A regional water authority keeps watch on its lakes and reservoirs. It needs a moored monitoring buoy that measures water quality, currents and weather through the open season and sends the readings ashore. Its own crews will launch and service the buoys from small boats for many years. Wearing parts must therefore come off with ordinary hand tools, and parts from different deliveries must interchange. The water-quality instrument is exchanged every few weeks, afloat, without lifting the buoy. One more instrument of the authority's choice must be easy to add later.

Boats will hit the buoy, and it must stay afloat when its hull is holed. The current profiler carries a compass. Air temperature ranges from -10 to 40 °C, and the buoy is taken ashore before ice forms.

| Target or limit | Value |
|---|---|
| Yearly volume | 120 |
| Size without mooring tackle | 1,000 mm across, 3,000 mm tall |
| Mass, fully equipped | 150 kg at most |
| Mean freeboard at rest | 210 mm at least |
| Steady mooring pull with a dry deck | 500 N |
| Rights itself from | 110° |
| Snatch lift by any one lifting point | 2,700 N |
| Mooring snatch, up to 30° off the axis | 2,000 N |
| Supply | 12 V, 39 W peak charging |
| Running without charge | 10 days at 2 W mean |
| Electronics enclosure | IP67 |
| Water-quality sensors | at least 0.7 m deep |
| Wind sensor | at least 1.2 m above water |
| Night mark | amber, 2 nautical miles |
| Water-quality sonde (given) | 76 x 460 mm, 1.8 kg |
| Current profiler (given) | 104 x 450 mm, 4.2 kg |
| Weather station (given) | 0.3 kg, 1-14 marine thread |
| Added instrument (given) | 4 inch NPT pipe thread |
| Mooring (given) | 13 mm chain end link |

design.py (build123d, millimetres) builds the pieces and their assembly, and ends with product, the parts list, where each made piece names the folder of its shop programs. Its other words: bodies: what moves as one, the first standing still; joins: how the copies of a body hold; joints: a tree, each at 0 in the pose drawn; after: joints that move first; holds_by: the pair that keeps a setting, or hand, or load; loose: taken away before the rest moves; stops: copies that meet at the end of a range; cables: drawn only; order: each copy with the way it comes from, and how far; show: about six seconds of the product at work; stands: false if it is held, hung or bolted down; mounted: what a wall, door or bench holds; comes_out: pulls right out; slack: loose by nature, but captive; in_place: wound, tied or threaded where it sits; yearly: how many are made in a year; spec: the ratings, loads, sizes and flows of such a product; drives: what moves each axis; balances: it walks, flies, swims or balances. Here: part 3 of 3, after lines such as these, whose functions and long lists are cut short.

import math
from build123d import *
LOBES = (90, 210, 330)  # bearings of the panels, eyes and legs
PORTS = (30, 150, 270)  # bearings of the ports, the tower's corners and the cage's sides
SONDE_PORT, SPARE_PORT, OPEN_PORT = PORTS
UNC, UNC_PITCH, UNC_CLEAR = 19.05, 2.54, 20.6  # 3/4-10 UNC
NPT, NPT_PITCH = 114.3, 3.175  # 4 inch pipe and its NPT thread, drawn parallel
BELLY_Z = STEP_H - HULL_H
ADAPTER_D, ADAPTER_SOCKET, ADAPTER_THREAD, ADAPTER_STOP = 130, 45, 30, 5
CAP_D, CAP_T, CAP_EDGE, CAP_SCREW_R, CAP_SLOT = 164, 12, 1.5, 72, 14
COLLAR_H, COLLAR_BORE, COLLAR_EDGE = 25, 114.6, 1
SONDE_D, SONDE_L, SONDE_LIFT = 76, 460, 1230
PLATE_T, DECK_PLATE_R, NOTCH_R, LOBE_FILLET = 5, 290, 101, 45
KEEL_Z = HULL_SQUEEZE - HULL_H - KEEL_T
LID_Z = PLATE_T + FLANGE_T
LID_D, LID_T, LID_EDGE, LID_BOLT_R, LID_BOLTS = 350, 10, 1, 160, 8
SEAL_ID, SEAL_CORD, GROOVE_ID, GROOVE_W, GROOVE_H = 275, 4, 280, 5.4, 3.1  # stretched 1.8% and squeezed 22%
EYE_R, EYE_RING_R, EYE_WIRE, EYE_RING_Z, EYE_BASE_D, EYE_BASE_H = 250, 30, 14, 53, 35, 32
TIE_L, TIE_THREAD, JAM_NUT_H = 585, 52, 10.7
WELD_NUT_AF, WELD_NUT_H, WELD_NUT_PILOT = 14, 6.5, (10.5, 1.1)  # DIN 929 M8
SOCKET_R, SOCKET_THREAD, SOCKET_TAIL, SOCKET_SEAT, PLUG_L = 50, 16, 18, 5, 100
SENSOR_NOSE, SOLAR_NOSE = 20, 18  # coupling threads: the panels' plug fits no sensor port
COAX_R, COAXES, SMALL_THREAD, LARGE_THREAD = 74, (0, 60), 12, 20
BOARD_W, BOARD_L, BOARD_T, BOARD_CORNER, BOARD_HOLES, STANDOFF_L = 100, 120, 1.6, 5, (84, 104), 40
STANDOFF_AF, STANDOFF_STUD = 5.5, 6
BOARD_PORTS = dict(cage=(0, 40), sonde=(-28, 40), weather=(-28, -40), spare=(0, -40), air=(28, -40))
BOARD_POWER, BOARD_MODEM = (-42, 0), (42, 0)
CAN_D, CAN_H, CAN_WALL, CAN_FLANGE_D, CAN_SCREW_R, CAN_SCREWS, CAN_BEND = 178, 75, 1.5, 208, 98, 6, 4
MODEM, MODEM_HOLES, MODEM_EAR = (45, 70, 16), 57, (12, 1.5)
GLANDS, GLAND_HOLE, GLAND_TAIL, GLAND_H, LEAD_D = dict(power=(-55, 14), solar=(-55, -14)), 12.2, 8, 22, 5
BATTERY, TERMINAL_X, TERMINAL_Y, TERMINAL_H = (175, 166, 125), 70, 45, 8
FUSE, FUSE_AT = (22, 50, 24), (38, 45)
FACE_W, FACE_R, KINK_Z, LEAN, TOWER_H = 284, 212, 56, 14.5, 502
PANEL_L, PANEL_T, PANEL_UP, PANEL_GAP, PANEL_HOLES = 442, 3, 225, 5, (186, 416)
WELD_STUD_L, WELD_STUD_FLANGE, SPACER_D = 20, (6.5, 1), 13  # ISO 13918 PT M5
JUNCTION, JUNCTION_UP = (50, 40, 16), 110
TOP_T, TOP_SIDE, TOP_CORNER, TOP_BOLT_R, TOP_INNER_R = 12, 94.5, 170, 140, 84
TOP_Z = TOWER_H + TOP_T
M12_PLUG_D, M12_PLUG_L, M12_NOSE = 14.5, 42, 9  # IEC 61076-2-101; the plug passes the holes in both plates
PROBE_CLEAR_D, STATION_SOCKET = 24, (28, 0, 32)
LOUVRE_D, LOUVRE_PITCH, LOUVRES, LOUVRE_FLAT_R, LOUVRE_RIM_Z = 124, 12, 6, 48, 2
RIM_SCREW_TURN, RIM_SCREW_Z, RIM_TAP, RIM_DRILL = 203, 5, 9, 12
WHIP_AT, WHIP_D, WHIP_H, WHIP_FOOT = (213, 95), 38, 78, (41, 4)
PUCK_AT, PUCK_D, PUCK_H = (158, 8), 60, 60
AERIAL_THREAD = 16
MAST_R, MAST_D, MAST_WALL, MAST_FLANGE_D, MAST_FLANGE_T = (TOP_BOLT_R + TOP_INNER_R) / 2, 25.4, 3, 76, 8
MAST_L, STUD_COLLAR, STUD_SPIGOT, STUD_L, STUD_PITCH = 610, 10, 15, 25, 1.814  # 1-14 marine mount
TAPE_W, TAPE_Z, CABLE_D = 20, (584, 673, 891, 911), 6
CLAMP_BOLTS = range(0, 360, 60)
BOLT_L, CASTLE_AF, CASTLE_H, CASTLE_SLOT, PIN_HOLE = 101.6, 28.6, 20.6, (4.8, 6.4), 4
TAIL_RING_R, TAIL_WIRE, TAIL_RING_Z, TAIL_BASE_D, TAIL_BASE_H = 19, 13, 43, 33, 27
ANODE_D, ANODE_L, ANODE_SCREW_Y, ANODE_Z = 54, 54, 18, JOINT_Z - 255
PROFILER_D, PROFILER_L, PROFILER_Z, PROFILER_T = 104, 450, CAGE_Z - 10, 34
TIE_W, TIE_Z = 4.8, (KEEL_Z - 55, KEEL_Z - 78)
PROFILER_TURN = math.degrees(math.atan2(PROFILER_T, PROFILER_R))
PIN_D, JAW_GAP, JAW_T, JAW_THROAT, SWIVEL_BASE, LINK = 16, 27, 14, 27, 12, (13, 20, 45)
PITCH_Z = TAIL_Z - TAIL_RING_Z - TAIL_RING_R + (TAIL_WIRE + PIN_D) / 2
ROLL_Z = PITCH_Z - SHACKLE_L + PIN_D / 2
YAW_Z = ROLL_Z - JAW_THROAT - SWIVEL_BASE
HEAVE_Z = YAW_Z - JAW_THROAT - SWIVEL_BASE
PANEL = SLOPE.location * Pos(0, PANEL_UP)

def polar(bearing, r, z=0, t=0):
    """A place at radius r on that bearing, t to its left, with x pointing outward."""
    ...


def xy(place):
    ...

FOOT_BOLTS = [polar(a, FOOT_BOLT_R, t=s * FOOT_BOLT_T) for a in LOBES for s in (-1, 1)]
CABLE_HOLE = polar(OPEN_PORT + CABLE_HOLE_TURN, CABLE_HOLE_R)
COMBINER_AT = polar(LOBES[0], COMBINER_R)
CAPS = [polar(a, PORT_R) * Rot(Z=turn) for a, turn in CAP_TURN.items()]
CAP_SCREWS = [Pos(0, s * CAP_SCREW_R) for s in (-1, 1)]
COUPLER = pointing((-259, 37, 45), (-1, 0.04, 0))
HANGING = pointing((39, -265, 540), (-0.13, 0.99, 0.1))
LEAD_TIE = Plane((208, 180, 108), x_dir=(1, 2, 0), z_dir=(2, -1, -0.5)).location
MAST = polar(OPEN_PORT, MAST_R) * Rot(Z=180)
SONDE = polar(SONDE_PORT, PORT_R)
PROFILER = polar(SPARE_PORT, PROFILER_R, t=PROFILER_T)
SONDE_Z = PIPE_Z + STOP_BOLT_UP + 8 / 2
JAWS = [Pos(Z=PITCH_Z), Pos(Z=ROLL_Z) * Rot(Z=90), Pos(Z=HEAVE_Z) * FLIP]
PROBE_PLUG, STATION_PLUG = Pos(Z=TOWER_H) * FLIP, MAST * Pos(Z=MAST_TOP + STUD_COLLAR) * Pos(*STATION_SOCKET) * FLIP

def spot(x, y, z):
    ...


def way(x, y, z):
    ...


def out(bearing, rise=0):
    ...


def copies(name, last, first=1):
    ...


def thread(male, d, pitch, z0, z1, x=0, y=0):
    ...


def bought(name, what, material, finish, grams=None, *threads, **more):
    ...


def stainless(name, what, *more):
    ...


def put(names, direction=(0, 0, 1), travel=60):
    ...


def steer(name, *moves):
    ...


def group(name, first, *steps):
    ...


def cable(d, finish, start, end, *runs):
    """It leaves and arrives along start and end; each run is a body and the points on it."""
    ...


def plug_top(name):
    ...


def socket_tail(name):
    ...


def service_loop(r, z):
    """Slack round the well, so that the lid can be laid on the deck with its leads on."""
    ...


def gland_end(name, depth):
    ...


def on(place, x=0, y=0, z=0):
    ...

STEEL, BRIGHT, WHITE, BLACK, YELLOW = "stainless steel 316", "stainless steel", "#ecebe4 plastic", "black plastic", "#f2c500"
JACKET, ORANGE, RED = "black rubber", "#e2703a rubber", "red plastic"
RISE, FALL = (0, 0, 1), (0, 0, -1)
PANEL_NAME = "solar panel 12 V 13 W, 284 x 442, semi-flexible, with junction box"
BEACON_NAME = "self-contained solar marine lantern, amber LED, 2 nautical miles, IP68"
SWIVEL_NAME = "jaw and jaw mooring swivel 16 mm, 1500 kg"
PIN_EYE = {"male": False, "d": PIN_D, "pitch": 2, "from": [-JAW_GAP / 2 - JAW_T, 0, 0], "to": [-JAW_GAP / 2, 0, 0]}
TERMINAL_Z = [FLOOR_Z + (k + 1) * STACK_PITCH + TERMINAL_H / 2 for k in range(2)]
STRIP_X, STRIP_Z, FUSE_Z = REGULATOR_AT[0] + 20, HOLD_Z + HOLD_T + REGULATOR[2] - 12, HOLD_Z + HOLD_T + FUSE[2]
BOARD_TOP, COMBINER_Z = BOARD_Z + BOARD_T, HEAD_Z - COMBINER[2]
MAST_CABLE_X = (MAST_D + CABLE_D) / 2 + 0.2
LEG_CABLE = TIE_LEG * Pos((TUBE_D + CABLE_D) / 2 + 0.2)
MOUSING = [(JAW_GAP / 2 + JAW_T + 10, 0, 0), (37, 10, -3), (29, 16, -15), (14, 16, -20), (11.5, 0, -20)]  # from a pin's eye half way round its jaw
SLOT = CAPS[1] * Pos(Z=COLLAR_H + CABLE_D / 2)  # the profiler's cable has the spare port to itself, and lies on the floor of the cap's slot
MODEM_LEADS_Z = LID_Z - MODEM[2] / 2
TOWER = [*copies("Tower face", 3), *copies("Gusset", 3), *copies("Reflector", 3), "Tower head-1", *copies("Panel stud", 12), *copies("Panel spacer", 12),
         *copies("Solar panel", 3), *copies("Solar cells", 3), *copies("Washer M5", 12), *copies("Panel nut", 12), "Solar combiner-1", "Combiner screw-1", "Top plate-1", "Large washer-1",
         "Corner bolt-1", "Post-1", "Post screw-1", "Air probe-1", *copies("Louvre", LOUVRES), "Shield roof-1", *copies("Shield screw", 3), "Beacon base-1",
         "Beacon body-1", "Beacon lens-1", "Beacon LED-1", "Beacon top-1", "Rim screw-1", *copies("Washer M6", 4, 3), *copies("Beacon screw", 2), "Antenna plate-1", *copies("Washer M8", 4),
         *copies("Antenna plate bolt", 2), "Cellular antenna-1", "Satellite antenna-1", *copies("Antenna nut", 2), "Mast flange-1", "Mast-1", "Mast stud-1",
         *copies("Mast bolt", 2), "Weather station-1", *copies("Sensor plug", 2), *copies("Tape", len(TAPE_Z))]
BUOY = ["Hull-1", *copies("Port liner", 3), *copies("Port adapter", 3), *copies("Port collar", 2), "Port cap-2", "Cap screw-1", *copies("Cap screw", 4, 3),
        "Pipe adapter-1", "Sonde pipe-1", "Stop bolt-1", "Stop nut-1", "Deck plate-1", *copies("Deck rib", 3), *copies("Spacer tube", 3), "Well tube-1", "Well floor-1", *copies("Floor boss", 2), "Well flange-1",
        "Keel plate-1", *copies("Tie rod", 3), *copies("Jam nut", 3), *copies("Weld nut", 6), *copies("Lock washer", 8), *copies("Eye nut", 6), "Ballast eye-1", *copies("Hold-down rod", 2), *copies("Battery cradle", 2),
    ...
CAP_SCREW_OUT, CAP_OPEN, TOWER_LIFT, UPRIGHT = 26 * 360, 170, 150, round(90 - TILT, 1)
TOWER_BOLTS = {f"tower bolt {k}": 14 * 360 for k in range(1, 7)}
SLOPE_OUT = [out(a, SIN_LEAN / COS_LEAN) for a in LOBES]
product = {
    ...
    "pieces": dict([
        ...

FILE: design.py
        stainless("Beacon screw", "ISO4762 M6x25"), stainless("Antenna plate bolt", "ISO4017 M8x35"), stainless("Mast bolt", "ISO4017 M8x30"),
        stainless("Clamp bolt", "ISO4017 M6x80"), stainless("Anode screw", "ISO4762 M5x20"),
        stainless("Tower bolt", "hexagon flange bolt DIN6921 M8 x 16, A4", 16, thread(True, 8, 1.25, -2.5, -16)),
        stainless("Lid bolt", "hexagon flange bolt DIN6921 M8 x 20, A4", 17, thread(True, 8, 1.25, -2.5, -20)),
        stainless("Stop bolt", "hexagon bolt with plain shank ISO4014 M8 x 130, A4", 57, thread(True, 8, 1.25, -102, -130)),
        stainless("Panel stud", "weld stud M5 x 20, ISO 13918 PT, stainless A4", 2.7, thread(True, 5, 0.8, 2 * WELD_STUD_FLANGE[1], WELD_STUD_L)),
        stainless("Weld nut", "hexagon weld nut DIN929 M8, A4", 6, thread(False, 8, 1.25, -WELD_NUT_PILOT[1], WELD_NUT_H)),
        stainless("Jam nut", "hexagon jam nut 3/4-10 UNC, stainless 316", 35, thread(False, UNC, UNC_PITCH, 0, JAM_NUT_H)),
        stainless("Washer M5", "ISO7089 M5"),
        stainless("Post screw", "mushroom head socket screw M8 x 90, A4", 46, thread(True, 8, 1.25, -50, -90)),
        stainless("Large washer", "large washer ISO7093 M8, 24 x 2, A4", 6),
        stainless("Eye nut", "forged eye nut 3/4-10 UNC, stainless 316, 2100 kg", 320, thread(False, UNC, UNC_PITCH, 0, EYE_BASE_H)),
        stainless("Ballast eye", "short forged eye nut 3/4-10 UNC, stainless 316", 190, thread(False, UNC, UNC_PITCH, 0, TAIL_BASE_H)),
        stainless("Lock washer", "split lock washer 3/4 inch, stainless 316", 19),
        stainless("Flat washer", "flat washer 3/4 inch, stainless 316", 18),

        stainless("Cage bolt", "hexagon bolt 3/4-10 UNC x 4 inch, drilled shank, stainless 316", 290, thread(True, UNC, UNC_PITCH, -55, -BOLT_L)),
        stainless("Castle nut", "castle nut 3/4-10 UNC, stainless 316", 55, thread(False, UNC, UNC_PITCH, 0, CASTLE_H)),
        bought("Split pin", "opened split pin ISO1234 4 x 32, stainless 316", STEEL, BRIGHT, 3, set=True),
        bought("Band clamp", "worm drive band clamp 12.7 mm, stainless 316", STEEL, BRIGHT, 42, flexible=True),
        stainless("Antenna nut", "panel nut M16 x 1, stainless", 8, thread(False, AERIAL_THREAD, 1, 0, 5)),
        bought("Shackle", "screw pin bow shackle, 16 mm pin, stainless 316, 1500 kg", STEEL, BRIGHT, 290, PIN_EYE),
        bought("Swivel head", SWIVEL_NAME, STEEL, BRIGHT, 380, PIN_EYE), bought("Swivel foot", SWIVEL_NAME, STEEL, BRIGHT, 350, PIN_EYE),
        stainless("Screw pin", "shackle screw pin M16 x 55, stainless 316", 105, thread(True, PIN_D, 2, -JAW_GAP / 2 - JAW_T, -JAW_GAP / 2)),
        bought("Chain link", "end link of the anchor chain, 13 mm, hot-dip galvanised", "mild steel", "zinc steel", 170),
        # 4.3 litres at 2.6 kg each, with no iron to pull the profiler's compass; case and core are one solid
        bought("Ballast weight", "rubber-cased heavy concrete weight 25 lb, 226 x 118, 51 mm bore, non-magnetic", "rubber", "#2b2b2d rubber", 11300),
        bought("Anode half", "zinc shaft anode for 7/8 inch, half", "zinc", "zinc", 250,
               {"male": False, "d": 5, "pitch": 0.8, "from": [0.5, -ANODE_SCREW_Y, 0], "to": [16, -ANODE_SCREW_Y, 0]}),
        bought("Port adapter", "PVC female adapter 4 inch, socket x NPT", "PVC", WHITE, 370, thread(False, NPT, NPT_PITCH, 0, ADAPTER_THREAD)),
        bought("Pipe adapter", "PVC male adapter 4 inch schedule 80, socket x NPT, chamfered bore", "PVC", "dark grey plastic", 390, thread(True, NPT, NPT_PITCH, 0, ADAPTER_THREAD - 5)),
        bought("O-ring", f"ORING {SEAL_ID}x{SEAL_CORD}", "rubber EPDM", JACKET),
        bought("Panel spacer", "round spacer 5 long, bore 7, outside 13, nylon", "PA6", WHITE, 0.5),
        bought("Lid bush", "insulating flanged bush for M8, 10 x 8, flange 18 x 1.5, glass-filled nylon", "PA6-GF30", BLACK, 0.6),
        bought("Standoff", "male-female hexagon standoff M3 x 40 + 6, 5.5 across flats, brass", "brass", "brass", 8.91,
               thread(True, 3, 0.5, -0.75, -STANDOFF_STUD), thread(False, 3, 0.5, STANDOFF_L, STANDOFF_L - STANDOFF_STUD)),
        bought("Tape", "PVC electrical tape 20 mm", "PVC", BLACK, 1, flexible=True),
        bought("Cable tie", "cable tie 4.8 mm, weatherproof nylon", "PA6", BLACK, 1, flexible=True),
        bought("Lead tie", "cable tie 3.6 mm, weatherproof nylon", "PA6", BLACK, 0.4, flexible=True),
        bought("Cable gland", "nylon gland M12 x 1.5 with sealing ring, tightened on a 5 mm lead, IP68", "PA6", "light grey plastic", 4, thread(True, SMALL_THREAD, 1.5, 0, -GLAND_TAIL)),
        bought("Gland nut", "locknut M12 x 1.5, nylon", "PA6", "light grey plastic", 0.8, thread(False, SMALL_THREAD, 1.5, 0, 5)),
        bought("Battery loop", "lifting strap, polyester webbing 25 mm", "fabric", "black fabric", 18, flexible=True),
        bought("Sonde bumper", "rubber centring ring with six ribs for a 76 mm sonde, 95 outside", "rubber EPDM", JACKET, 10, flexible=True),
        bought("Saddle pad", "self-adhesive EPDM strip 38 x 5, punched", "rubber EPDM", JACKET, 9),
        bought("Desiccant", "desiccant sachet 20 g, self-adhesive", "fabric", "white fabric", 20),
        bought("Battery", "sealed lead-acid battery 12 V 28 Ah, M5 terminals", "ABS", "dark grey plastic", 8600),
        bought("Solar regulator", "solar charge regulator 12 V 6 A with low-voltage disconnect", "aluminium", "black paint", 230),
        bought("Fuse holder", "blade fuse holder with 7.5 A fuse, 32 V", "PA6", BLACK, 25),
        bought("Modem", "cellular and satellite modem module 12 V 2 W", "aluminium", "aluminium", 70),
        *[bought(name, f"keyed underwater bulkhead receptacle, {pins} pins, 30 V 5 A, two O-rings, M16 x 1.5", "acetal (POM)", BLACK, 22,
                 thread(True, SOCKET_THREAD, 1.5, 0, -SOCKET_TAIL), thread(True, nose, 1.5, SOCKET_SEAT, SOCKET_SEAT + 13))
          for name, pins, nose in (("Receptacle", 8, SENSOR_NOSE), ("Solar receptacle", 4, SOLAR_NOSE))],
        *[bought(name, f"keyed underwater cable plug, {pins} pins, 30 V 5 A, IP68", "acetal (POM)", "#2c2d30 plastic", 55, thread(False, nose, 1.5, 0, 15))
          for name, pins, nose in (("Cable plug", 8, SENSOR_NOSE), ("Solar plug", 4, SOLAR_NOSE))],
        bought("Line socket", "keyed underwater in-line cable socket, 8 pins, 30 V 5 A, IP68", "acetal (POM)", "#2c2d30 plastic", 55, thread(True, SENSOR_NOSE, 1.5, 0, 13)),
        bought("Blanking cap", "sealing cap M20 x 1.5 with O-ring, IP68", "acetal (POM)", "#2c2d30 plastic", 10, thread(True, SENSOR_NOSE, 1.5, 0, 13)),
        bought("Sensor plug", "moulded cable plug M12 A, 8 pins, 30 V 2 A, IP68", "TPU", BLACK, 14, thread(False, SMALL_THREAD, 1, 0, M12_NOSE + 1)),
        bought("Coax bulkhead", "sealed TNC coax bulkhead connector with plug, insulating body M12 x 1.5", "PBT-GF30", BLACK, 35, thread(True, SMALL_THREAD, 1.5, 0, -16)),
        bought("Vent", "hooded membrane vent plug M20 x 1.5 for battery cases, IP68", "PA6", BLACK, 7, thread(True, LARGE_THREAD, 1.5, 0, -LID_T)),
        bought("Solar panel", PANEL_NAME, "aluminium", "#8b8d90 plastic", 760), bought("Solar cells", PANEL_NAME, "glass", "#1c1d21 plastic", 90),
        bought("Solar combiner", "potted solar junction box, three inputs with blocking diodes, 30 V 5 A", "PA6", BLACK, 45),
        bought("Air probe", "air temperature and humidity probe 12 V 0.05 W, SDI-12, M12 socket", "PC", WHITE, 20,
               thread(True, LARGE_THREAD, 1.5, 0, -TOP_T), thread(True, SMALL_THREAD, 1, -TOP_T, -TOP_T - M12_NOSE)),
        bought("Beacon base", BEACON_NAME, "PC", "#d4d6d2 plastic", 130), bought("Beacon body", BEACON_NAME, "PC", "#b86a22 plastic", 130),
        bought("Beacon lens", BEACON_NAME, "PC", "clear", 55), bought("Beacon LED", BEACON_NAME, "PC", "#c9b49c plastic", 30), bought("Beacon top", BEACON_NAME, "PC", "#101012 plastic", 45),
        stainless("Rim screw", "cross-recessed pan head screw M4 x 8, A4", 1.6, thread(True, 4, 0.7, 0, -8)),
        bought("Cellular antenna", "cellular stub antenna, stud mount, IP67", "ABS", BLACK, 110, thread(True, AERIAL_THREAD, 1, 0, -TOP_T - 12)),
        bought("Satellite antenna", "satellite and GPS antenna, stud mount, IP67", "ABS", BLACK, 160, thread(True, AERIAL_THREAD, 1, 0, -TOP_T - 12)),
        bought("Weather station", "ultrasonic weather station 12 V 0.9 W, 1-14 mount, M12 socket", "ASA", WHITE, 300,
               thread(False, MAST_D, STUD_PITCH, 0, STUD_L), thread(True, SMALL_THREAD, 1, STATION_SOCKET[2], STATION_SOCKET[2] - M12_NOSE, x=STATION_SOCKET[0])),
        bought("Sonde", "multi-parameter water quality sonde 12 V 1 W, SDI-12", "acetal (POM)", "#2f5f9e plastic", 1800),
        bought("Current profiler", "three-beam acoustic current profiler 12 V 1.5 W, RS-485, with index peg, in anti-fouling wrap", "acetal (POM)", "#8d9096 plastic", 4200),
    ]),
    "bodies": {
        "anchor chain": ["Chain link-1"], "swivel foot": ["Swivel foot-1", "Screw pin-3"], "swivel head": ["Swivel head-1", "Screw pin-2"], "shackle": ["Shackle-1", "Screw pin-1"],
        "buoy": BUOY, "tower": TOWER, "sonde": ["Sonde-1", *copies("Sonde bumper", 2)], "cap": ["Port cap-1"], "cap screw": ["Cap screw-2"],
        "coupler": ["Line socket-1", "Cable plug-6"], "spare plug": ["Cable plug-7", "Blanking cap-1"],
        **{name: [f"Tower bolt-{k}"] for k, name in enumerate(TOWER_BOLTS, 1)},
    },
    # The panel studs are shot on by capacitor discharge; all other welds are TIG. The O-ring is greased with silicone.
    # PVC is solvent-cemented, and bedded in the foam with polyurethane sealant.
    # Screws in tapped metal and weld nuts take medium threadlocker, which also keeps stainless from galling.
    "joins": [
        *[[f"Port liner-{k}", other, "glue"] for k in (1, 2, 3) for other in ("Hull-1", f"Port adapter-{k}")],
        *[[f"Port collar-{k}", f"Port liner-{k}", "glue"] for k in (1, 2)], ["Sonde pipe-1", "Pipe adapter-1", "glue"],
        ["Well tube-1", "Deck plate-1", "weld"], ["Well tube-1", "Well floor-1", "weld"],
        ["Well flange-1", "Deck plate-1", "weld"],  # outside and inside: the inner seam shuts the way from the lid's bolt holes into the well
        *[[name, "Deck plate-1", "weld"] for name in copies("Weld nut", 6)],
        *[[name, other, "weld"] for name in copies("Deck rib", 3) for other in ("Deck plate-1", "Well tube-1")],
        *[[f"Spacer tube-{k}", other, "weld"] for k in (1, 2, 3) for other in ("Deck plate-1", f"Deck rib-{k}")],
        *[[name, "Well floor-1", "weld"] for name in copies("Floor boss", 2)],
        *[[leg, other, "weld"] for leg in copies("Frame leg", 3) for other in ("Boss-1", "Keel plate-1")],
        *[[leg, other, "weld"] for leg in copies("Cage leg", 3) for other in ("Boss-2", "Tail boss-1")],
        *[[f"Brace-{k + 1}", f"Cage leg-{(k - side) % 3 + 1}", "weld"] for k in range(6) for side in (0, 1)],
        *[[f"Gusset-{k + 1}", f"Tower face-{(k - side) % 3 + 1}", "weld"] for k in range(3) for side in (0, 1)],
        *[[name, "Tower head-1", "weld"] for name in copies("Tower face", 3)],
        ["Mast-1", "Mast flange-1", "weld"], ["Mast-1", "Mast stud-1", "weld"], ["Ballast rod-1", "Ballast eye-1", "weld"],
        *[[f"{upper}-{k}", f"{lower}-{k}", "glue"] for upper, lower in (("Reflector", "Gusset"), ("Solar cells", "Solar panel")) for k in (1, 2, 3)],
        *[[f"Panel stud-{k + 1}", f"Tower face-{k // 4 + 1}", "weld"] for k in range(12)],
        *[[f"Tie rod-{k}", f"Eye nut-{k}", "weld"] for k in (1, 2, 3)],
        *[[name, "Mast-1", "glue"] for name in copies("Tape", len(TAPE_Z))],
        *[[name, "Cage leg-1", "clamp"] for name in copies("Anode half", 2)],
        *[[f"Band clamp-{k}", other, "clamp"] for k in (1, 2) for other in ("Current profiler-1", f"Brace-{3 * k - 1}")],
        *[[f"Saddle pad-{k}", f"Saddle-{k}", "glue"] for k in (1, 2)], *[[name, "Frame leg-2", "tie"] for name in copies("Cable tie", len(TIE_Z))],
        ["Desiccant-1", "Logger can-1", "glue"], ["Can gasket-1", "Logger can-1", "glue"],
        *[[f"Battery loop-{k}", f"Battery-{k}", "tie"] for k in (1, 2)], *[[name, "Sonde-1", "snap"] for name in copies("Sonde bumper", 2)],
    ],
    "joints": [  # wind and waves work the first four, a hand the others
        {"name": "heave", "type": "hinge", "on": "anchor chain", "moves": "swivel foot", "at": spot(0, 0, HEAVE_Z), "axis": way(-1, 0, 0), "range": [-100, 100], "slack": True, "holds_by": "load"},
        {"name": "yaw", "type": "hinge", "on": "swivel foot", "moves": "swivel head", "at": spot(0, 0, YAW_Z), "axis": way(*RISE), "holds_by": "load"},
        {"name": "roll", "type": "hinge", "on": "swivel head", "moves": "shackle", "at": spot(0, 0, ROLL_Z), "axis": way(0, 1, 0), "range": [-50, 50], "slack": True, "holds_by": "load"},
        {"name": "pitch", "type": "hinge", "on": "shackle", "moves": "buoy", "at": spot(0, 0, PITCH_Z), "axis": way(-1, 0, 0), "range": [-95, 95], "slack": True, "holds_by": "load"},
        *[{"name": name, "type": "screw", "on": "buoy", "moves": name, "at": spot(*on(place)), "axis": way(*RISE), "pitch": 1.25, "range": [0, turns], "comes_out": True}
          for (name, turns), place in zip(TOWER_BOLTS.items(), FOOT_BOLTS)],
        # The tower's leads reach this far; they are unplugged before it is carried off
        {"name": "tower lift", "type": "slide", "on": "buoy", "moves": "tower", "at": spot(0, 0, PLATE_T), "axis": way(*RISE), "range": [0, TOWER_LIFT], "loose": True, "after": TOWER_BOLTS},
        {"name": "cap screw", "type": "screw", "on": "buoy", "moves": "cap screw", "at": spot(*on(CAPS[0] * CAP_SCREWS[1])), "axis": way(*RISE), "pitch": 1.25, "range": [0, CAP_SCREW_OUT], "comes_out": True},
        {"name": "cap", "type": "hinge", "on": "buoy", "moves": "cap", "at": spot(*on(CAPS[0] * CAP_SCREWS[0], z=COLLAR_H)), "axis": way(*RISE),
         "after": {"cap screw": CAP_SCREW_OUT}, "holds_by": ["Cap screw-1", "Port cap-1"]},
        {"name": "sonde", "type": "slide", "on": "buoy", "moves": "sonde", "at": spot(*on(SONDE, z=SONDE_Z)), "axis": way(*RISE), "range": [0, SONDE_LIFT], "loose": True, "holds_by": "hand",
         "after": {"cap screw": CAP_SCREW_OUT, "cap": CAP_OPEN}},
        {"name": "coupler", "type": "hinge", "on": "buoy", "moves": "coupler", "at": spot(*on(COUPLER, z=-PLUG_L)), "axis": way(-1, 0.04, 0), "slack": True},
        {"name": "spare plug", "type": "ball", "on": "tower", "moves": "spare plug", "at": spot(*on(HANGING, z=PLUG_L)), "axis": way(-0.13, 0.99, 0.1), "slack": True},
    ],
    "drives": [],  # it has no driven axis
    "stops": [{"joint": "sonde", "at": 0, "between": ["Sonde-1", "Stop bolt-1"]}],
    # Solar rail, 18 V 2.3 A: three panels, combiner with blocking diodes, the four-pin solar receptacle, regulator.
    # Battery rail, 12 V 56 Ah: two batteries in parallel, 7.5 A fuse, regulator; its load output feeds the board (J1, 4 A slow fuse) and the modem (J7).
    # Five sensor rails, 12 V 0.35 A, each with its own switch and resettable fuse on the board: current profiler (J2), sonde (J3), weather station (J4),
    # spare lead (J5, capped and left off), air probe (J6). They share one SDI-12 and one RS-485 line; only J4 has RS-232. Every line has a surge diode.
    # Logic rail, 3.3 V 50 mA, and 5 V for SDI-12, made on the board. The beacon has its own cell and panel. There is no motor, brake or stop button.
    "cables": [
        cable(7, JACKET, RISE, (-1, 0.04, 0), ("buoy", plug_top("sonde"), (-58, 10, 172), (-90, -12, 150), (-100, 8, 80)), ("coupler", on(COUPLER, z=-PLUG_L))),
        cable(7, ORANGE, (-1, 0.04, 0), FALL, ("coupler", on(COUPLER, z=PLUG_L)), ("buoy", (-383, 64, 58), (-333, 98, 100), (-263, 126, 135), (-196, 168, 150), (-127, 202, 150), (-21, 211, 135),
                                                (89, 212, 112), (150, 203, 113), on(LEAD_TIE, z=-12), on(LEAD_TIE), on(LEAD_TIE, z=12), (254, 157, 78), on(SONDE, z=COLLAR_H + CAP_T), on(SONDE, z=-100)), ("sonde", on(SONDE, z=SONDE_Z + SONDE_L))),
        cable(7, ORANGE, RISE, (0.13, -0.99, -0.1), ("buoy", plug_top("spare"), (-3, -80, 172), (-12, -125, 130), (-26, -180, 80), (-41, -232, 110), (-51, -254, 170), (-63, -257, 240)),
              ("tower", (-74, -236, 310), (-88, -188, 385), (-84, -133, 460), (-66, -92, 524), (-36, -74, 552), (6, -80, 560), (28, -112, 558)), ("spare plug", on(HANGING, z=PLUG_L))),
        cable(CABLE_D, JACKET, RISE, RISE,
              ("buoy", plug_top("weather"), (-45, -45, 190), (0, -105, 205), (45, -145, 130), (62, -192, 130)),
              ("tower", (45, -150, 210), on(CABLE_HOLE, z=440), on(CABLE_HOLE, z=TOWER_H - 15), on(CABLE_HOLE, z=TOP_Z + 4), (20, -92, 545), on(MAST, MAST_CABLE_X, 0, 574),
               *[on(MAST, MAST_CABLE_X, 0, z) for z in (610, 665, 700)], on(MAST, MAST_CABLE_X + 5, 0, 780), *[on(MAST, MAST_CABLE_X, 0, z) for z in (880, 940, 1050)],
               on(STATION_PLUG, z=M12_PLUG_L + 10), on(STATION_PLUG, z=M12_PLUG_L), on(STATION_PLUG, z=M12_NOSE))),
        cable(CABLE_D, JACKET, RISE, FALL,
              ("buoy", plug_top("cage"), (-18, 70, 165), (-55, 110, 135), (-85, 145, 65), (-120, 178, 30), (-158, 198, 22), on(SLOT, CAP_D / 2 + 4), on(SLOT, CAP_D / 2 - 25), on(SLOT, 30),
               on(SLOT, z=-32), on(SLOT, z=-200), on(SLOT, z=BELLY_Z - 30), on(polar(SPARE_PORT + 6, 278, KEEL_Z - 5)), on(polar(SPARE_PORT + 25, 235, KEEL_Z - 30)),
               on(LEG_CABLE, 35, 0, TIE_Z[0] + 40), on(LEG_CABLE, 6, 0, TIE_Z[0] + 26), *[on(LEG_CABLE, z=z) for z in (TIE_Z[0] + 8, *TIE_Z, TIE_Z[1] - 8)], on(LEG_CABLE, 6, 0, TIE_Z[1] - 28), on(LEG_CABLE, 30, -5, TIE_Z[1] - 55),
               on(PROFILER, 0, 22, PROFILER_Z + PROFILER_L + 50), on(PROFILER, z=PROFILER_Z + PROFILER_L))),
        cable(5, JACKET, RISE, RISE, ("buoy", plug_top("air"), (40, -12, 185), (5, 35, 225)),
              ("tower", (-60, 45, 250), (-85, -20, 265), (-30, -60, 280), (20, -25, 310), (5, 0, 380), on(PROBE_PLUG, z=M12_PLUG_L + 10), on(PROBE_PLUG, z=M12_PLUG_L), on(PROBE_PLUG, z=M12_NOSE))),
        *[cable(5, JACKET, out(a + 180), RISE, ("tower", on(polar(a, 0) * PANEL, 0, JUNCTION_UP, PANEL_GAP - JUNCTION[2]), (*xy(polar(a, 75, t=t)), 405), on(COMBINER_AT, x, y, COMBINER_Z)))
          for a, t, x, y in zip(LOBES, (0, -25, 25), (8, -8, -8), (18, 18, -18))],
        cable(6, JACKET, FALL, FALL, ("tower", on(COMBINER_AT, 8, -18, COMBINER_Z), (45, 55, 400), (85, 10, 340), (75, -60, 280)), ("buoy", (115, -25, 225), (100, 50, 210), (58, 42, 190), plug_top("solar"))),
        cable(5, JACKET, FALL, FALL, ("tower", (*WHIP_AT, TOP_Z - 12), (200, 100, 420), (202, 108, 220)), ("buoy", (185, 95, 140), (140, 60, 115), (155, 0, 140), (135, -55, 125), (95, -55, 135), (76, -12, 118), on(polar(COAXES[0], COAX_R), z=LID_Z + LID_T + 34))),
        cable(5, JACKET, FALL, FALL, ("tower", (*PUCK_AT, TOP_Z - 12), (172, 25, 465), (184, 85, 410), (196, 122, 220)), ("buoy", (172, 115, 140), (115, 105, 125), (60, 145, 100), (0, 145, 115), (0, 100, 142), (33, 70, 118), on(polar(COAXES[1], COAX_R), z=LID_Z + LID_T + 34))),
        *[cable(4, colour, (1, 0, 0), (-1, 0, 0), ("buoy", (TERMINAL_X + 7, y, TERMINAL_Z[0]), (105, y, TERMINAL_Z[0] + 28), (105, y, TERMINAL_Z[1] - 28), (TERMINAL_X + 7, y, TERMINAL_Z[1])))
          for colour, y in ((RED, TERMINAL_Y), (BLACK, -TERMINAL_Y))],
        cable(4, RED, RISE, FALL, ("buoy", (TERMINAL_X, TERMINAL_Y, TERMINAL_Z[1] + TERMINAL_H / 2), (56, 53, FUSE_Z + 22), (FUSE_AT[0], FUSE_AT[1] + 15, FUSE_Z))),
        cable(4, RED, RISE, FALL, ("buoy", (FUSE_AT[0], FUSE_AT[1] - 15, FUSE_Z), (2, 32, FUSE_Z + 26), (STRIP_X, 35, STRIP_Z))),
        cable(4, BLACK, RISE, FALL, ("buoy", (TERMINAL_X, -TERMINAL_Y, TERMINAL_Z[1] + TERMINAL_H / 2), (15, -14, FUSE_Z + 32), (STRIP_X, 21, STRIP_Z))),
        # Both leads have a loop under the board too, so that the can drops 120 mm with them plugged in; the modem stays on the lid
        cable(LEAD_D, JACKET, RISE, FALL, ("buoy", (STRIP_X, -28, STRIP_Z), *service_loop(112, -108), (-76, 38, -110), gland_end("power", GLAND_H + 4), gland_end("power", 0), gland_end("power", -GLAND_TAIL - 2),
                                           (-35, 10, -36), (15, 8, -37), (45, 32, -38), (10, 62, -38), (-45, 58, -38), (-72, 24, -32), (-70, 4, -12), (-54, 0, -4), (*BOARD_POWER, BOARD_TOP))),
        cable(LEAD_D, JACKET, RISE, RISE, ("buoy", (STRIP_X, 0, STRIP_Z), (-30, -22, -122), *service_loop(96, -116), (-84, 20, -120), (-70, -8, -112), gland_end("solar", GLAND_H + 4), gland_end("solar", 0),
                                           gland_end("solar", -GLAND_TAIL - 2), (-46, -32, -37), (-10, -62, -38), (40, -50, -38), (68, -10, -36), (66, 18, -22), (50, 25, -11), socket_tail("solar"))),
        *[cable(3, "grey plastic", FALL, FALL, ("buoy", socket_tail(name), (*place, BOARD_TOP))) for name, place in BOARD_PORTS.items()],
        cable(3, "grey plastic", RISE, (-1, 0, 0), ("buoy", (*BOARD_MODEM, BOARD_TOP), (39, -8, -3), (MODEM[0] / 2, -12, MODEM_LEADS_Z))),
        cable(3, JACKET, (1, 0, 0), RISE, ("buoy", (MODEM[0] / 2, 10, MODEM_LEADS_Z), (44, 8, 0), (64, 3, -6), on(polar(COAXES[0], COAX_R), z=LID_Z + LID_T - 16))),
        cable(3, JACKET, (0, 1, 0), RISE, ("buoy", (13, MODEM[1] / 2, MODEM_LEADS_Z), (16, 52, 0), (28, 63, -6), on(polar(COAXES[1], COAX_R), z=LID_Z + LID_T - 16))),
        *[cable(1.2, BRIGHT, *[tuple(jaw.position - (jaw * Pos(0, -1)).position)] * 2, (body, *[on(jaw, *p) for p in MOUSING], *[on(jaw, x, -y, z) for x, y, z in MOUSING[-2::-1]]))
          for body, jaw in zip(("shackle", "swivel head", "swivel foot"), JAWS)],  # seizing wire keeps each screw pin from turning
    ],
    "order": [
        {"put": ["Hull-1"]},
        put(copies("Port adapter", 3), FALL, 220), put(copies("Port liner", 3), RISE, 400), put(copies("Port collar", 2)),
        group("floor", "Well floor-1", put(copies("Floor boss", 2))),
        group("well", "Deck plate-1", put("Well tube-1", FALL), put("@floor", FALL), put("Well flange-1"), put(copies("Weld nut", 6), FALL),
              *[put(f"{name}-{k}", out(a, -1)) for name in ("Deck rib", "Spacer tube") for k, a in enumerate(LOBES, 1)]),
        put("@well", RISE, 540), put(copies("Lock washer", 3)),
        *[step for k in (1, 2, 3) for step in (group(f"tie {k}", f"Tie rod-{k}", put(f"Eye nut-{k}")), put(f"@tie {k}", RISE, 600))],
        group("frame", "Boss-1", *[put(f"Frame leg-{k}", out(a)) for k, a in enumerate(LOBES, 1)], put("Keel plate-1")),
        put("@frame", FALL),
        put(copies("Jam nut", 3), FALL), put(copies("Lock washer", 6, 4), FALL), put(copies("Eye nut", 6, 4), FALL),
        put(copies("Hold-down rod", 2), RISE, 520),
        *[step for k in (1, 2) for step in (put(f"Battery cradle-{k}", RISE, 520), group(f"battery {k}", f"Battery-{k}", {"put": [f"Battery loop-{k}"], "in_place": "tied"}), put(f"@battery {k}", RISE, 520))],
        group("hold-down", "Hold-down-1", put(["Solar regulator-1", "Fuse holder-1"]), put(copies("Screw M4", 3))),
        put("@hold-down", RISE, 220), put(copies("Washer M6", 2), RISE, 220), put(copies("Nut M6", 2), RISE, 220),
        group("can", "Logger can-1", put(copies("Cable gland", 2), FALL), put(copies("Gland nut", 2), RISE, 90), put(["Can gasket-1", "Desiccant-1"], RISE, 90)),
        group("logger", "Lid-1", put(["Solar receptacle-1", *copies("Receptacle", 5), *copies("Coax bulkhead", 2), *copies("Vent", 2)]), put("Modem-1", FALL), put(copies("Screw M3", 2), FALL),
              put(copies("Standoff", 4), FALL), put("Logger board-1", FALL), put(copies("Screw M3", 6, 3), FALL), put("@can", FALL, 90), put(copies("Can screw", CAN_SCREWS), FALL, 90)),
        put("O-ring-1"), put("@logger", RISE, 120), put(copies("Lid bush", LID_BOLTS)), put(copies("Lid bolt", LID_BOLTS)), put(["Solar plug-1", *copies("Cable plug", 5)]),
        put("Line socket-1", RISE, 120), put("Cable plug-6", (-1, 0.04, 0)),
        group("probe", "Air probe-1", put("Sensor plug-1", FALL)),
        group("mast", "Mast flange-1", put("Mast-1"), put("Mast stud-1")),
        group("antennas", "Antenna plate-1", put(["Cellular antenna-1", "Satellite antenna-1"]), put(copies("Antenna nut", 2), FALL)),
        group("tower", "Tower head-1", *[put(f"Tower face-{k}", out(a)) for k, a in enumerate(LOBES, 1)], *[put(f"Gusset-{k}", out(a)) for k, a in enumerate(PORTS, 1)],
              *[put(copies("Panel stud", 4 * k + 4, 4 * k + 1), normal) for k, normal in enumerate(SLOPE_OUT)],
              *[put(f"Reflector-{k}", out(a)) for k, a in enumerate(PORTS, 1)], put("Solar combiner-1", FALL, 520), put("Combiner screw-1", FALL, 520),
              *[put(names, normal) for k, normal in enumerate(SLOPE_OUT)
                for names in (copies("Panel spacer", 4 * k + 4, 4 * k + 1), [f"Solar panel-{k + 1}", f"Solar cells-{k + 1}"],
                              copies("Washer M5", 4 * k + 4, 4 * k + 1), copies("Panel nut", 4 * k + 4, 4 * k + 1))],
              put("Top plate-1"), put(["Large washer-1", "Post-1"]), put("@probe"), put(["Corner bolt-1", "Post screw-1"], RISE, 100),
              put("@antennas"), put(copies("Washer M8", 2)), put(copies("Antenna plate bolt", 2)), put("@mast"), put(copies("Washer M8", 4, 3)), put(copies("Mast bolt", 2)),
              *[put(name, RISE, 90) for name in copies("Louvre", LOUVRES)], put("Shield roof-1"), put("Rim screw-1", out(RIM_SCREW_TURN), 15), put(copies("Shield screw", 3), RISE, 120),
              put([f"Beacon {part}-1" for part in ("base", "body", "lens", "LED", "top")]), put(copies("Washer M6", 4, 3)), put(copies("Beacon screw", 2)),
              put("Weather station-1"), put("Sensor plug-2", FALL, 20),
              *[{"put": [name], "in_place": "wound"} for name in copies("Tape", len(TAPE_Z))]),
        put("@tower", RISE, TOWER_LIFT), put(copies("Tower bolt", 6), RISE, 20), put("Cable plug-7", (0, -1, 0)), put("Blanking cap-1", (0.13, -0.99, -0.1), 20),
        steer("Clamp plate-1", (0, 0, 20), (0, -320, 0)), steer("Cage bolt-1", (0, 0, 104), (0, -320, 0)), put("Clamp block-1", FALL, 90),
        group("cage", "Boss-2", put("Cage leg-1", out(LOBES[0])), put("Tail boss-1", out(LOBES[0] + 180)), *[put(f"Cage leg-{k + 1}", out(LOBES[k])) for k in (1, 2)],
              *[put([f"Brace-{k}", f"Brace-{k + 3}"], out(a)) for k, a in enumerate(PORTS, 1)], steer("Clamp plate-2", (0, 0, -50), (0, -240, 0))),
        put("@cage", FALL, 90), put("Lock washer-7", FALL), put("Castle nut-1", FALL), put("Split pin-1", (1, 0, 0), 36),
        *[steer(f"Clamp bolt-{k}", (0, 0, 83), [320 * v for v in out(a)]) for k, a in enumerate(CLAMP_BOLTS, 1)], put(copies("Nut M6", 8, 3), FALL, 20),
        group("ballast", "Ballast rod-1", put("Ballast eye-1", FALL), *[put(name, RISE, 240) for name in ("Flat washer-1", "Ballast washer-1", "Ballast sleeve-1", "Ballast sleeve-2",
                                                                                                     "Ballast weight-1", "Ballast washer-2", "Flat washer-2")]),
        put("@ballast", FALL, 90), put("Lock washer-8", RISE, 40), put("Castle nut-2", RISE, 40), put("Split pin-2", (1, 0, 0), 36),
        *[put(f"Anode half-{k}", out(LOBES[0] + a), 40) for k, a in ((1, 0), (2, 180))], *[put(f"Anode screw-{k}", out(LOBES[0] + a), 40) for k, a in ((1, 0), (2, 180))],
        put(copies("Saddle", 2), out(SPARE_PORT)), *[steer(name, [-30 * v for v in out(SPARE_PORT)], (0, 0, 60), (0, -300, 0)) for name in copies("Screw M4", 7, 4)],
        put(copies("Saddle pad", 2), out(SPARE_PORT)), put("Current profiler-1", out(SPARE_PORT + PROFILER_TURN), 120), {"put": copies("Band clamp", 2), "in_place": "threaded"},
        group("pipe", "Sonde pipe-1", put("Pipe adapter-1"), put("Stop bolt-1", out(SONDE_PORT - 90), 140), put("Stop nut-1", out(SONDE_PORT + 90))),
        group("sonde", "Sonde-1", put("Sonde bumper-1", FALL, 170), put("Sonde bumper-2", RISE, 110)),
        put("@pipe", FALL, 150), put("@sonde", RISE, SONDE_LIFT), put(copies("Port cap", 2)), put(copies("Cap screw", 4)),
        {"put": [*copies("Cable tie", len(TIE_Z)), "Lead tie-1"], "in_place": "tied"},
        put("Shackle-1", FALL), put("Screw pin-1", (1, 0, 0), 70), put(["Swivel head-1", "Swivel foot-1"], FALL), put("Screw pin-2", (0, 1, 0), 70),
        put("Chain link-1", FALL), put("Screw pin-3", (1, 0, 0), 70),
    ],
    "show": [
        {"move": {"heave": UPRIGHT}, "seconds": 1.2},
        {"light": True, "seconds": 0.3},
        {"move": {"heave": UPRIGHT - 40, "pitch": 30, "roll": 10}, "seconds": 0.7},
        {"move": {"heave": UPRIGHT, "pitch": 8, "roll": -10}, "seconds": 0.7},
        {"move": {"yaw": 300, "pitch": 0, "roll": 0, "cap screw": CAP_SCREW_OUT}, "seconds": 1.3},
        {"move": {"cap": CAP_OPEN}, "seconds": 0.4},
        {"move": {"sonde": SONDE_LIFT}, "seconds": 0.8},
        {"move": {"sonde": 0, **TOWER_BOLTS}, "seconds": 0.8},
        {"move": {"tower lift": TOWER_LIFT}, "seconds": 0.6},
    ],
    "balances": True,
    "stands": False,
    "mounted": ["Chain link-1"],  # the rest of the chain and the anchor hold it
    "spec": {
        "grams": 120000,
        "mates": [["Port adapter-3", "4 NPT"]],
        "volts": 12, "watts": 39, "ip": 67,  # the watts are what the panels give; it draws 7 W while it measures and sends
        "loads": [{"on": "Eye nut-1", "newtons": 2700, "way": way(*RISE)}, {"on": "Hull-1", "newtons": 2000, "way": way(*RISE)}],
    },
}
